**Vacuum suction cups for robot grippers, two sizes**

**Who and why**
- We sell gripper spares under our own label to packing lines and small press shops.
- Cups wear out, so buyers want a cheap one that fits the holder they already have.

**Work**
- Sizes by lip diameter: 35 mm and 18 mm.
- Lift 0.6 kg and 0.12 kg from a level face at 60 kPa below atmosphere, with a safety factor of 4.
- Take up height differences of 4 mm and 2 mm, and seal on faces slanted by 5°.
- Thin sheet and card must not shut off the suction.
- The large cup stays on its screw under a 40 N pull.

**Must fit our holders**

| | Large | Small |
|---|---|---|
| Flat face, across | 18–22 mm | 9–10 mm |
| Hollow steel shoulder screw | M4, 2.5 mm passage | M3, 1.5 mm passage |
| Shoulder | 5.4 × 5 mm long | 4.2 × 4 mm long |
| Head | 10 × 3.5 mm high | 6 × 3 mm high |
| Tightening | 0.6 N m | 0.3 N m |
| Spacing between cups | 40 mm | 22 mm |
| Room below the face | 18 mm | 13 mm |

The screws come with the holder.

**Limits**
- One cup of each size together: 10 g at most, as they ride on fast arms.
- Indoors, 5 to 60 °C, on oily pressed steel and dusty cartons.
- Customers' ejectors can reach 85 kPa, but are set to 60.
- Moulded sizes, if any, to ISO 3302-1 class M3.

**Volume and cost**
- 100,000 a year of each size.
- Factory cost: €0.50 large, €0.25 small.

**Maker**
- A contract moulder of plastics and rubber, with injection, transfer and compression presses, a toolroom and finishing. Its suppliers provide compounds, turned and stamped metal, springs, adhesives and packaging.

The designer's answer:

**1. The load sets the opening at the waist**

The large cup must hold 0.6 × 9.81 × 4 = 23.5 N. At 0.06 N/mm² that takes 392 mm², a circle of 22.4 mm. The small cup needs 4.7 N, or a 10.0 mm circle.

I count only the opening at the waist, the narrow ring between bellows and lip. The lip outside it is flexible and can peel, so I take no credit for its area. The waists open to 23.9 and 10.8 mm, which gives 27 N and 5.5 N, or 0.68 kg and 0.14 kg at a factor of 4.

**2. One ridge and a lip, because the room is short**

A second ridge would give more travel. On the large cup it adds a 1.0 mm return wall, a 1.7 mm hollow, a 1.2 mm cone and a 1.2 mm outside groove, 5.1 mm in all. The cup would grow from 15.5 to 20.6 mm, and the holder leaves 18. One ridge above a conical lip stays at 15.5 mm, and 11 mm on the small cup.

The travel is 5 mm and 2.4 mm, and the folded walls must fit in what remains. On the large cup the fold's ceiling starts 7.0 mm above the lip plane and ends at 2.0. Below it lie the 1.0 mm return and 0.9 mm of lip, so 1.9 mm of rubber goes into 2.0 at nominal sizes. Class M3 allows each wall ±0.25 mm or more, so thick walls could stop the cup short of its supports; the deeper bellows that the check below calls for must leave room for that. The small cup has 2.4 mm for 1.6.

**3. A fold that stays an open loop**

The wall bends at the neck's root, the ridge and the waist. A V-shaped hollow inside the ridge would put the whole bend at its point, where rubber creases and cracks. I use a level slot with a round end instead: R1.2 above and R0.5 below on the large cup, R0.7 and R0.4 on the small one. The slot's ceiling lands on the waist and ends the closing before the loop is shut.

The upper cone is 1.2 mm at its thinnest on the large cup and 0.8 on the small one. The waist wall is 0.8 mm on both.

**4. A lip that touches at its edge first**

The lip's back stands at 31° to the work on the large cup and 35° on the small one. The lip thins outward to about 0.75 mm, so the edge yields first and follows the face. It meets the work on a 0.6 mm flat land, the narrowest that our moulds fill reliably.

A 5° slant means 35 × tan 5° = 3.1 mm from side to side, so the middle sinks by half of that, 1.53 mm. The edge of the supports adds 8.5 × tan 5° = 0.74 mm. That is 2.3 of the 5 mm available, so the lip can close before the supports touch. The small cup uses 1.2 of its 2.4 mm.

**5. Supports that leave the air a way out**

With a plain chamber, a thin sheet would be drawn up against the screw head and shut its passage. A boss under the roof stops the work first. It is 17 mm across and passes the waist with 3.4 mm of room all round. On the small cup it is 8.8 mm across with 1.0 mm of room.

Channels divide its face into six supports, or four on the small cup. Six channels of 2 × 2 mm give 24 mm², against 4.9 mm² in the screw's passage. Four of 1.5 × 1.2 mm give 7.2 mm², against 1.8. The screw heads lie 2 mm and 1.6 mm behind the supports.

**6. A solid rubber neck, squeezed by a fixed amount**

A moulded-in steel plate would stiffen the neck. A 1 mm disc of 23 mm adds 2.6 g net and takes the pair from 8.3 to 10.9 g, over the limit. It also adds a stamping, bonding and a loading step to a €0.50 part. A thick rubber neck does without it.

- **Squeeze:** the web round the bore is 5.5 mm thick and the screw's shoulder 5 mm long. The shoulder seats metal to metal, so the rubber is squeezed by a nominal 0.5 mm (9%) whatever the torque. The small web is 4.5 mm on a 4 mm shoulder (11%).
- **Bore:** 5.0 mm on the 5.4 mm shoulder and 3.8 on 4.2, a grip of 0.4 mm. Class M3 is coarse, and a finer fit could vanish within it.
- **Seat:** 10.4 and 6.4 mm across, 0.4 mm wider than the heads. A chamfer opens the bore to 5.8 and 4.6 mm to let the shoulder in.
- **Top:** flats of 23 and 11 mm cover the holder faces.
- **Pull of 40 N:** the smallest ring, at the waist, has π × 24.7 × 0.81 = 63 mm² and sees 0.6 N/mm² on average; bending of the wall comes on top. Under the head the web shears at 40 / (π × 10 × 5) = 0.25 N/mm². Nitrile breaks at about 10 N/mm² or more.

**7. The small cup has its own proportions**

Scaling the large cup by 18/35 would leave a waist wall of 0.42 mm and a land of 0.31 mm, which our moulds would not fill reliably. The small cup keeps the 0.8 mm waist and 0.6 mm land, and takes a shorter travel.

**8. Nitrile, 55 Shore A**

Natural rubber swells in oil. Silicone costs more and tears more easily. A thermoplastic elastomer moulds faster, but takes more permanent set when held folded at 60 °C. Nitrile withstands oil and is cheap.

**9. Compression moulding**

Assume 16 cavities and an 8-minute cycle: 100,000 / 16 × 8 / 60 = 833 press hours a year for each size, 1,667 for both. One press on a single shift of some 2,000 hours can do that, so the cost of an injection mould with runners isn't justified.

The process shapes the cup as follows:
- One plate forms the neck and upper cone, and parts at the ridge.
- Slides form the deep groove between ridge and lip.
- A mushroom core forms the bore, seat, supports, fold and sealing face. The waist stretches over the disc that forms the fold by 30 / 23.9, or 26%. The small one stretches by 29%.
- The parting line stays off the lip's underside, where flash would leak.

**Making**
1. Cut a nitrile blank 5 to 10% heavier than the cup: 7.3 to 7.7 g for the large one.
2. Press and cure it at about 170 °C. The thick neck sets the time.
3. Open the slides and stretch the warm cup off the core.
4. Tumble the flash off cold, then inspect the lip and bore.

The moulds are cut about 2% large for shrinkage. Nothing is bought in but the compound.

**Fitting and replacement**
1. Wet the holder's screw and push it in from the lip side until its head lies in the seat.
2. Tighten to 0.6 or 0.3 N m, until the shoulder seats on the holder.
3. Try the grip on a smooth plate.

Vacuum comes through the screw, so the cup has no hose or cable of its own. A plain screw has no shoulder to stop on and must not be used.

**Check against the brief**

| Target | Verdict |
|---|---|
| Lip 35 and 18 mm | Met |
| 0.6 and 0.12 kg at factor 4 | Met by area: 0.68 and 0.14 kg; grip to be tested |
| Travel 4 and 2 mm | 5 and 2.4 mm of room on a level face, to be tested under vacuum; missed on a 5° slant, which leaves 2.7 and 1.2 mm. Before any mould is cut, both bellows must be made deeper, for 4 + 2.3 = 6.3 mm and 2 + 1.2 = 3.2 mm of travel, and the waist's opening, the fold's compression, the folded height and width, and the reach to the supports under rated load worked out again. The model below doesn't have these changes yet: it still has the shallower bellows, with 5 and 2.4 mm of travel |
| 5° slant | Room for it, and for the 8° that the program shows; seal to be tested |
| Thin sheet | Air way stays open on the supports; to be tested |
| 40 N pull | Average stresses low; to be tested on the screw |
| Holder and screw | Met at nominal sizes; the neck's seal at the limits of class M3 is to be tested |
| Spacing 40 and 22 mm | Met: 35 and 18 mm free, and under 40 and 21 mm even with the upper cone swung flat |
| Room 18 and 13 mm | Met: 15.5 and 11 mm |
| 10 g a pair | Met: (5.8 + 1.1 cm³) × 1.2 = 8.3 g |
| Oil, dust, 5 to 60 °C | Nitrile suits; ageing to be tested |
| ISO 3302-1 M3 | To be tested on first mouldings |
| €0.50 and €0.25 | Not costed; served by one material, no insert and compression moulding. At 120 cups an hour, €60 and €30 must pay for press, labour, compound and mould: quotes are needed before release, and the small mould may need more cavities |

**Trade-offs and open points**
- I estimate 31 to 33% compression in the large cup's fold at 60 kPa, and rubber creases at about 35%. An ejector left at 85 kPa will shorten its life. This stays open, as the margin is too thin for an estimate: the deeper bellows needs a larger round in the fold, worked out at both 60 and 85 kPa.
- The folded wall, not the supports, bears the larger share of the force.
- With its rated load hanging, the small cup may only just reach its supports. I don't accept that yet: if the new sum leaves it short, its bellows must be made softer.

design.py (build123d, millimetres) builds the pieces and their assembly, and ends with product, the parts list, where each made piece names the folder of its shop programs. Its other words: springs: their two ends; order: each copy with the way it comes from, and how far; show: about six seconds of the product at work; stands: false if it is held, hung or bolted down; mounted: what a wall, door or bench holds; part_of: the larger machine; limbs: a latch, tab or flap that bends as part of its piece; carries: the load of its use; yearly: how many are made in a year; spec: the ratings, loads, sizes and flows of such a product; tools: tool points with their payload.

FILE: design.py
"""Bellows vacuum suction cups of 1.5 folds, in two sizes. Each is one moulding of nitrile rubber, 55 Shore A."""

from math import pi, radians, tan
from types import SimpleNamespace

from build123d import *


# Each cup stands on its lip about the z axis; names that end in _z are heights above the lip's plane.
# It fits the holder's hollow steel shoulder screw. The shoulder passes the bore and is tightened on the holder's face,
# metal to metal; its length sets the squeeze of the rubber, whatever the torque.
LARGE = SimpleNamespace(
    height=15.5,
    neck_d=26.5,
    top_d=23,  # the flat that seals on the holder's face
    chamfer_h=1.8,
    root_z=9.5,  # where the neck meets the upper cone
    root_r=1,
    ridge_d=35,
    ridge_z=4.3,  # the lower edge of the ridge's band
    band_h=1.4,
    crown_r=0.8,  # on the band's upper edge
    under_r=0.5,  # on its lower edge
    lip_d=35,
    lip_edge=0.5,
    lip_land=0.6,  # the flat that meets the work first
    lip_angle=31,  # of the lip's back to the work
    lip_taper=2,  # degrees by which the lip thins toward its edge
    groove_r=0.6,  # outside the waist
    wall=1,  # of the return, which runs level from the ridge in to the waist
    fold_d=30,  # the hollow inside the ridge
    fold_r=1.2,  # its upper round, as large as the cone is thick: it stays an open loop when the bellows is folded
    floor_r=0.5,  # its lower round, which bends less
    ledge_d=26,  # the fold's level ceiling reaches in so far; it lands on the waist and ends the fold's closing
    roof_z=8.5,  # of the vacuum chamber
    roof_r=1,
    bore_d=5,
    thread_d=4,  # ISO metric M4, with a passage of 2.5, tightened to 0.6 N m
    shoulder_d=5.4,  # the bore grips it by 0.4
    shoulder_l=5,
    head_d=10,  # 3.5 high, so 2 behind the supports, where no work can shut its passage
    seat_r=0.5,
    stroke=5,  # the supports' faces stand at this height, so the stroke ends when the work lands on them
    supports=6,  # bear the work, and grip it against sliding
    support_d=17,
    support_r=0.5,
    channel_w=2,  # air way between two supports
    channel_h=2,
    place=(0, 0, 0),
)
SMALL = SimpleNamespace(
    height=11,
    neck_d=13,
    top_d=11,
    chamfer_h=0.5,
    root_z=6.2,
    root_r=0.5,
    ridge_d=17.5,
    ridge_z=2.9,
    band_h=0.7,
    crown_r=0.5,
    under_r=0.3,
    lip_d=18,
    lip_edge=0.5,
    lip_land=0.6,
    lip_angle=35,
    lip_taper=1,
    groove_r=0.3,
    wall=0.8,
    fold_d=14,
    fold_r=0.7,
    floor_r=0.4,
    ledge_d=12,
    roof_z=5.2,
    roof_r=0.5,
    bore_d=3.8,
    thread_d=3,  # ISO metric M3, with a passage of 1.5, tightened to 0.3 N m
    shoulder_d=4.2,
    shoulder_l=4,
    head_d=6,  # 3 high, so 1.6 behind the supports
    seat_r=0.3,
    stroke=2.4,
    supports=4,
    support_d=8.8,
    support_r=0.3,
    channel_w=1.5,
    channel_h=1.2,
    place=(-7, -64, 0),
)
CUPS = {"Large cup": LARGE, "Small cup": SMALL}
ROOF_ANGLE = 30  # from the ledge up to the roof
SQUEEZE = 0.5  # the web round the bore is this much thicker than the shoulder is long: 9% and 11%
HEAD_PLAY = 0.4  # the seat is this much wider than the screw's head
LEAD_IN = 0.2  # the bore's chamfer begins this far outside the shoulder
TILT = 8  # degrees each way by which a lip follows a slanted face
VACUUM = 0.06  # N/mm2 below the atmosphere
SAFETY = 4  # on a level face
PULL_OFF = 40  # N, under which the large cup stays on its screw
GRAVITY = 9.81


def inward(point, angle, z):
    """The point (r, z) at that height on a cone that rises inward from the given point at that angle."""
    return point[0] - (z - point[1]) / tan(radians(angle)), z


def corners(cup):
    """The corners (r, z) of the section before they are rounded: from the fold's floor round the lip, up the outside and back."""
    land = (cup.lip_d / 2 - cup.lip_land, 0)
    edge = (cup.lip_d / 2, cup.lip_edge)
    floor_z = cup.ridge_z + cup.wall
    ledge = (cup.ledge_d / 2, floor_z + cup.floor_r + cup.fold_r)
    return {
        "fold floor": (cup.fold_d / 2 - cup.floor_r, floor_z),
        "waist": inward(land, cup.lip_angle - cup.lip_taper, floor_z),
        "land": land,
        "tip": (cup.lip_d / 2, 0),
        "edge": edge,
        "groove": inward(edge, cup.lip_angle, cup.ridge_z),
        "under": (cup.ridge_d / 2, cup.ridge_z),
        "crown": (cup.ridge_d / 2, cup.ridge_z + cup.band_h),
        "root": (cup.neck_d / 2, cup.root_z),
        "chamfer": (cup.neck_d / 2, cup.height - cup.chamfer_h),
        "top": (cup.top_d / 2, cup.height),
        "top centre": (0, cup.height),
        "roof centre": (0, cup.roof_z),
        "roof": inward(ledge, ROOF_ANGLE, cup.roof_z),
        "ledge": ledge,
        "fold ceiling": (cup.fold_d / 2 - cup.fold_r, ledge[1]),
    }


def waist_d(cup):
    """The opening inside the waist: 23.9 on the large cup, 10.8 on the small one."""
    radius = cup.groove_r + cup.wall
    reach = radius / tan(radians(cup.lip_angle - cup.lip_taper) / 2)
    return 2 * (corners(cup)["waist"][0] + reach - radius)


def suction(cup):
    """Newtons on the waist's opening: 27 on the large cup, 5.5 on the small one."""
    return VACUUM * pi * waist_d(cup) ** 2 / 4


def rim(part, d, z):
    """The circular edge of that diameter at that height."""
    return part.edges().filter_by(GeomType.CIRCLE).filter_by(lambda e: abs(2 * e.radius - d) + abs(e.arc_center.Z - z) < 0.01)


def bellows_cup(cup):
    at = corners(cup)
    radii = {"waist": cup.groove_r + cup.wall, "groove": cup.groove_r, "under": cup.under_r, "crown": cup.crown_r,
             "root": cup.root_r, "roof": cup.roof_r, "ledge": cup.roof_r}
    seat_d = cup.head_d + HEAD_PLAY
    seat_z = cup.height - cup.shoulder_l - SQUEEZE
    with BuildPart() as body:
        # Neck, bellows and lip; the wall bends at the neck's root, the ridge and the waist
        with BuildSketch(Plane.XZ) as section:
            with BuildLine():
                Polyline(*at.values())
                upper = JernArc(at["fold ceiling"], (1, 0), cup.fold_r, -90)
                TangentArc(upper @ 1, at["fold floor"], tangent=upper % 1)
            make_face()
            for corner, radius in radii.items():
                fillet(section.vertices().sort_by_distance(at[corner])[0], radius)
        revolve(axis=Axis.Z)

        # Support boss under the roof, which passes through the waist and meets the work
        with BuildSketch(Plane.XY.offset(cup.stroke)):
            Circle(cup.support_d / 2)
        extrude(amount=cup.roof_z - cup.stroke)
        fillet(rim(body, cup.support_d, cup.stroke) + rim(body, cup.support_d, cup.roof_z), cup.support_r)

        # Vacuum port
        with Locations((0, 0, cup.height)):
            Hole(cup.bore_d / 2)

        # Seat for the screw's head, with a lead-in for its shoulder
        with BuildSketch(Plane.XY.offset(cup.stroke)):
            Circle(seat_d / 2)
        extrude(amount=seat_z - cup.stroke, mode=Mode.SUBTRACT)
        fillet(rim(body, seat_d, seat_z) + rim(body, seat_d, cup.stroke), cup.seat_r)
        chamfer(rim(body, cup.bore_d, seat_z), (cup.shoulder_d - cup.bore_d) / 2 + LEAD_IN)

        # Channels part the boss's face into supports, and let the air by when the work lies on them
        with BuildSketch(Plane.XY.offset(cup.stroke)):
            with PolarLocations((seat_d + cup.support_d) / 4, cup.supports):
                Rectangle((cup.support_d - seat_d) / 2 + cup.channel_w / 2, cup.channel_w)
        extrude(amount=cup.channel_h, mode=Mode.SUBTRACT)
    return body.part


def make_large_cup():
    return bellows_cup(LARGE)


def make_small_cup():
    return bellows_cup(SMALL)


def root(cup):
    """A point of the ring where the bellows hangs on the neck."""
    return [cup.place[0] + cup.neck_d / 2, cup.place[1], cup.root_z]


def flexures(name, cup):
    """The zones of the moulding that keep their shape and move against each other; the bellows between them bends."""
    x, y, _ = cup.place

    def zone(motion, d, z0, z1):
        return {"name": f"{name}-{motion}", "of": f"{name}-1", "box": [[-d / 2, -d / 2, z0], [d / 2, d / 2, z1]]}

    sinks = {"at": [x + cup.stroke / radians(1), y, cup.root_z], "axis": [0, -1, 0], "range": [0, 1]}
    return [
        # The neck and its support boss are one block, and go through the stroke together
        zone("stroke", 2 * cup.lip_d, cup.root_z, 2 * cup.height) | sinks | {"after": {f"{name}-supports": 1}},
        zone("supports", cup.support_d, cup.stroke, cup.root_z) | sinks,
        # On a slanted face the lip swings about one side of the neck's root, and any side does alike
        zone("tilt", 2 * cup.lip_d, -cup.lip_edge, cup.lip_edge) | {"at": root(cup), "axis": [0, 1, 0], "range": [-TILT, TILT]},
    ]


def bellows(name, cup):
    """The wall from the lip's edge to the neck's root is the cup's return spring: lip, waist and cone flatten, and stay joined."""
    return {"copy": f"{name}-1", "from": [f"{name}-tilt", [*root(cup)[:2], cup.lip_edge]], "to": [f"{name}-stroke", root(cup)]}


def both(**motions):
    """The same move on each cup."""
    return {f"{name}-{motion}": value for name in CUPS for motion, value in motions.items()}


if __name__ == "__main__":
    assembly = Compound(children=[
        Location(LARGE.place) * make_large_cup(),  # Large cup-1
        Location(SMALL.place) * make_small_cup(),  # Small cup-1
    ])

product = {
    "name": "Bellows vacuum suction cups, 35 and 18 mm",
    "yearly": 100000,
    "pieces": {
        "Large cup": {"folder": "large_cup", "material": "rubber NBR", "finish": "black rubber"},
        "Small cup": {"folder": "small_cup", "material": "rubber NBR", "finish": "black rubber"},
    },
    # The cups are sold bare: each hangs by its neck on the gripper's own holder and hollow shoulder screw.
    # There is no drive, cable or board; the only supply is the vacuum that comes through that screw.
    "part_of": "robot's vacuum gripper",
    "stands": False,
    "mounted": [f"{name}-1" for name in CUPS],
    # The two sizes are separate articles; neither is fitted to the other
    "order": [{"put": ["Large cup-1"]}, {"put": ["Small cup-1"], "from": [0, 0, 1], "travel": LARGE.height}],
    "limbs": [limb for name, cup in CUPS.items() for limb in flexures(name, cup)],
    "springs": [bellows(name, cup) for name, cup in CUPS.items()],
    "tools": [{"on": f"{name}-1", "at": cup.place, "payload_kg": round(suction(cup) / SAFETY / GRAVITY, 2)} for name, cup in CUPS.items()],
    "carries": [{"on": [f"{name}-1"], "newtons": round(suction(cup) / SAFETY, 1)} for name, cup in CUPS.items()],
    "show": [
        # The lips follow a slanted face, then settle on a level one
        {"move": both(tilt=TILT), "seconds": 1.2},
        {"move": both(tilt=0), "seconds": 1.2},
        # The vacuum folds the bellows and holds the work on the supports; vented, they spring back
        {"move": both(stroke=1, supports=1), "seconds": 1.2},
        {"move": both(stroke=1, supports=1), "seconds": 1.2},
        {"move": both(stroke=0, supports=0), "seconds": 1.2},
    ],
    "spec": {
        "grams": 8,
        "loads": [{"on": "Large cup-1", "newtons": PULL_OFF, "way": [0, 0, -1]}],
        "flows": [
            {"of": "air", "bar": -10 * VACUUM, "in": [*cup.place[:2], cup.lip_edge], "out": [*cup.place[:2], cup.height - 1], "bore": cup.thread_d}
            for cup in CUPS.values()
        ],
    },
}
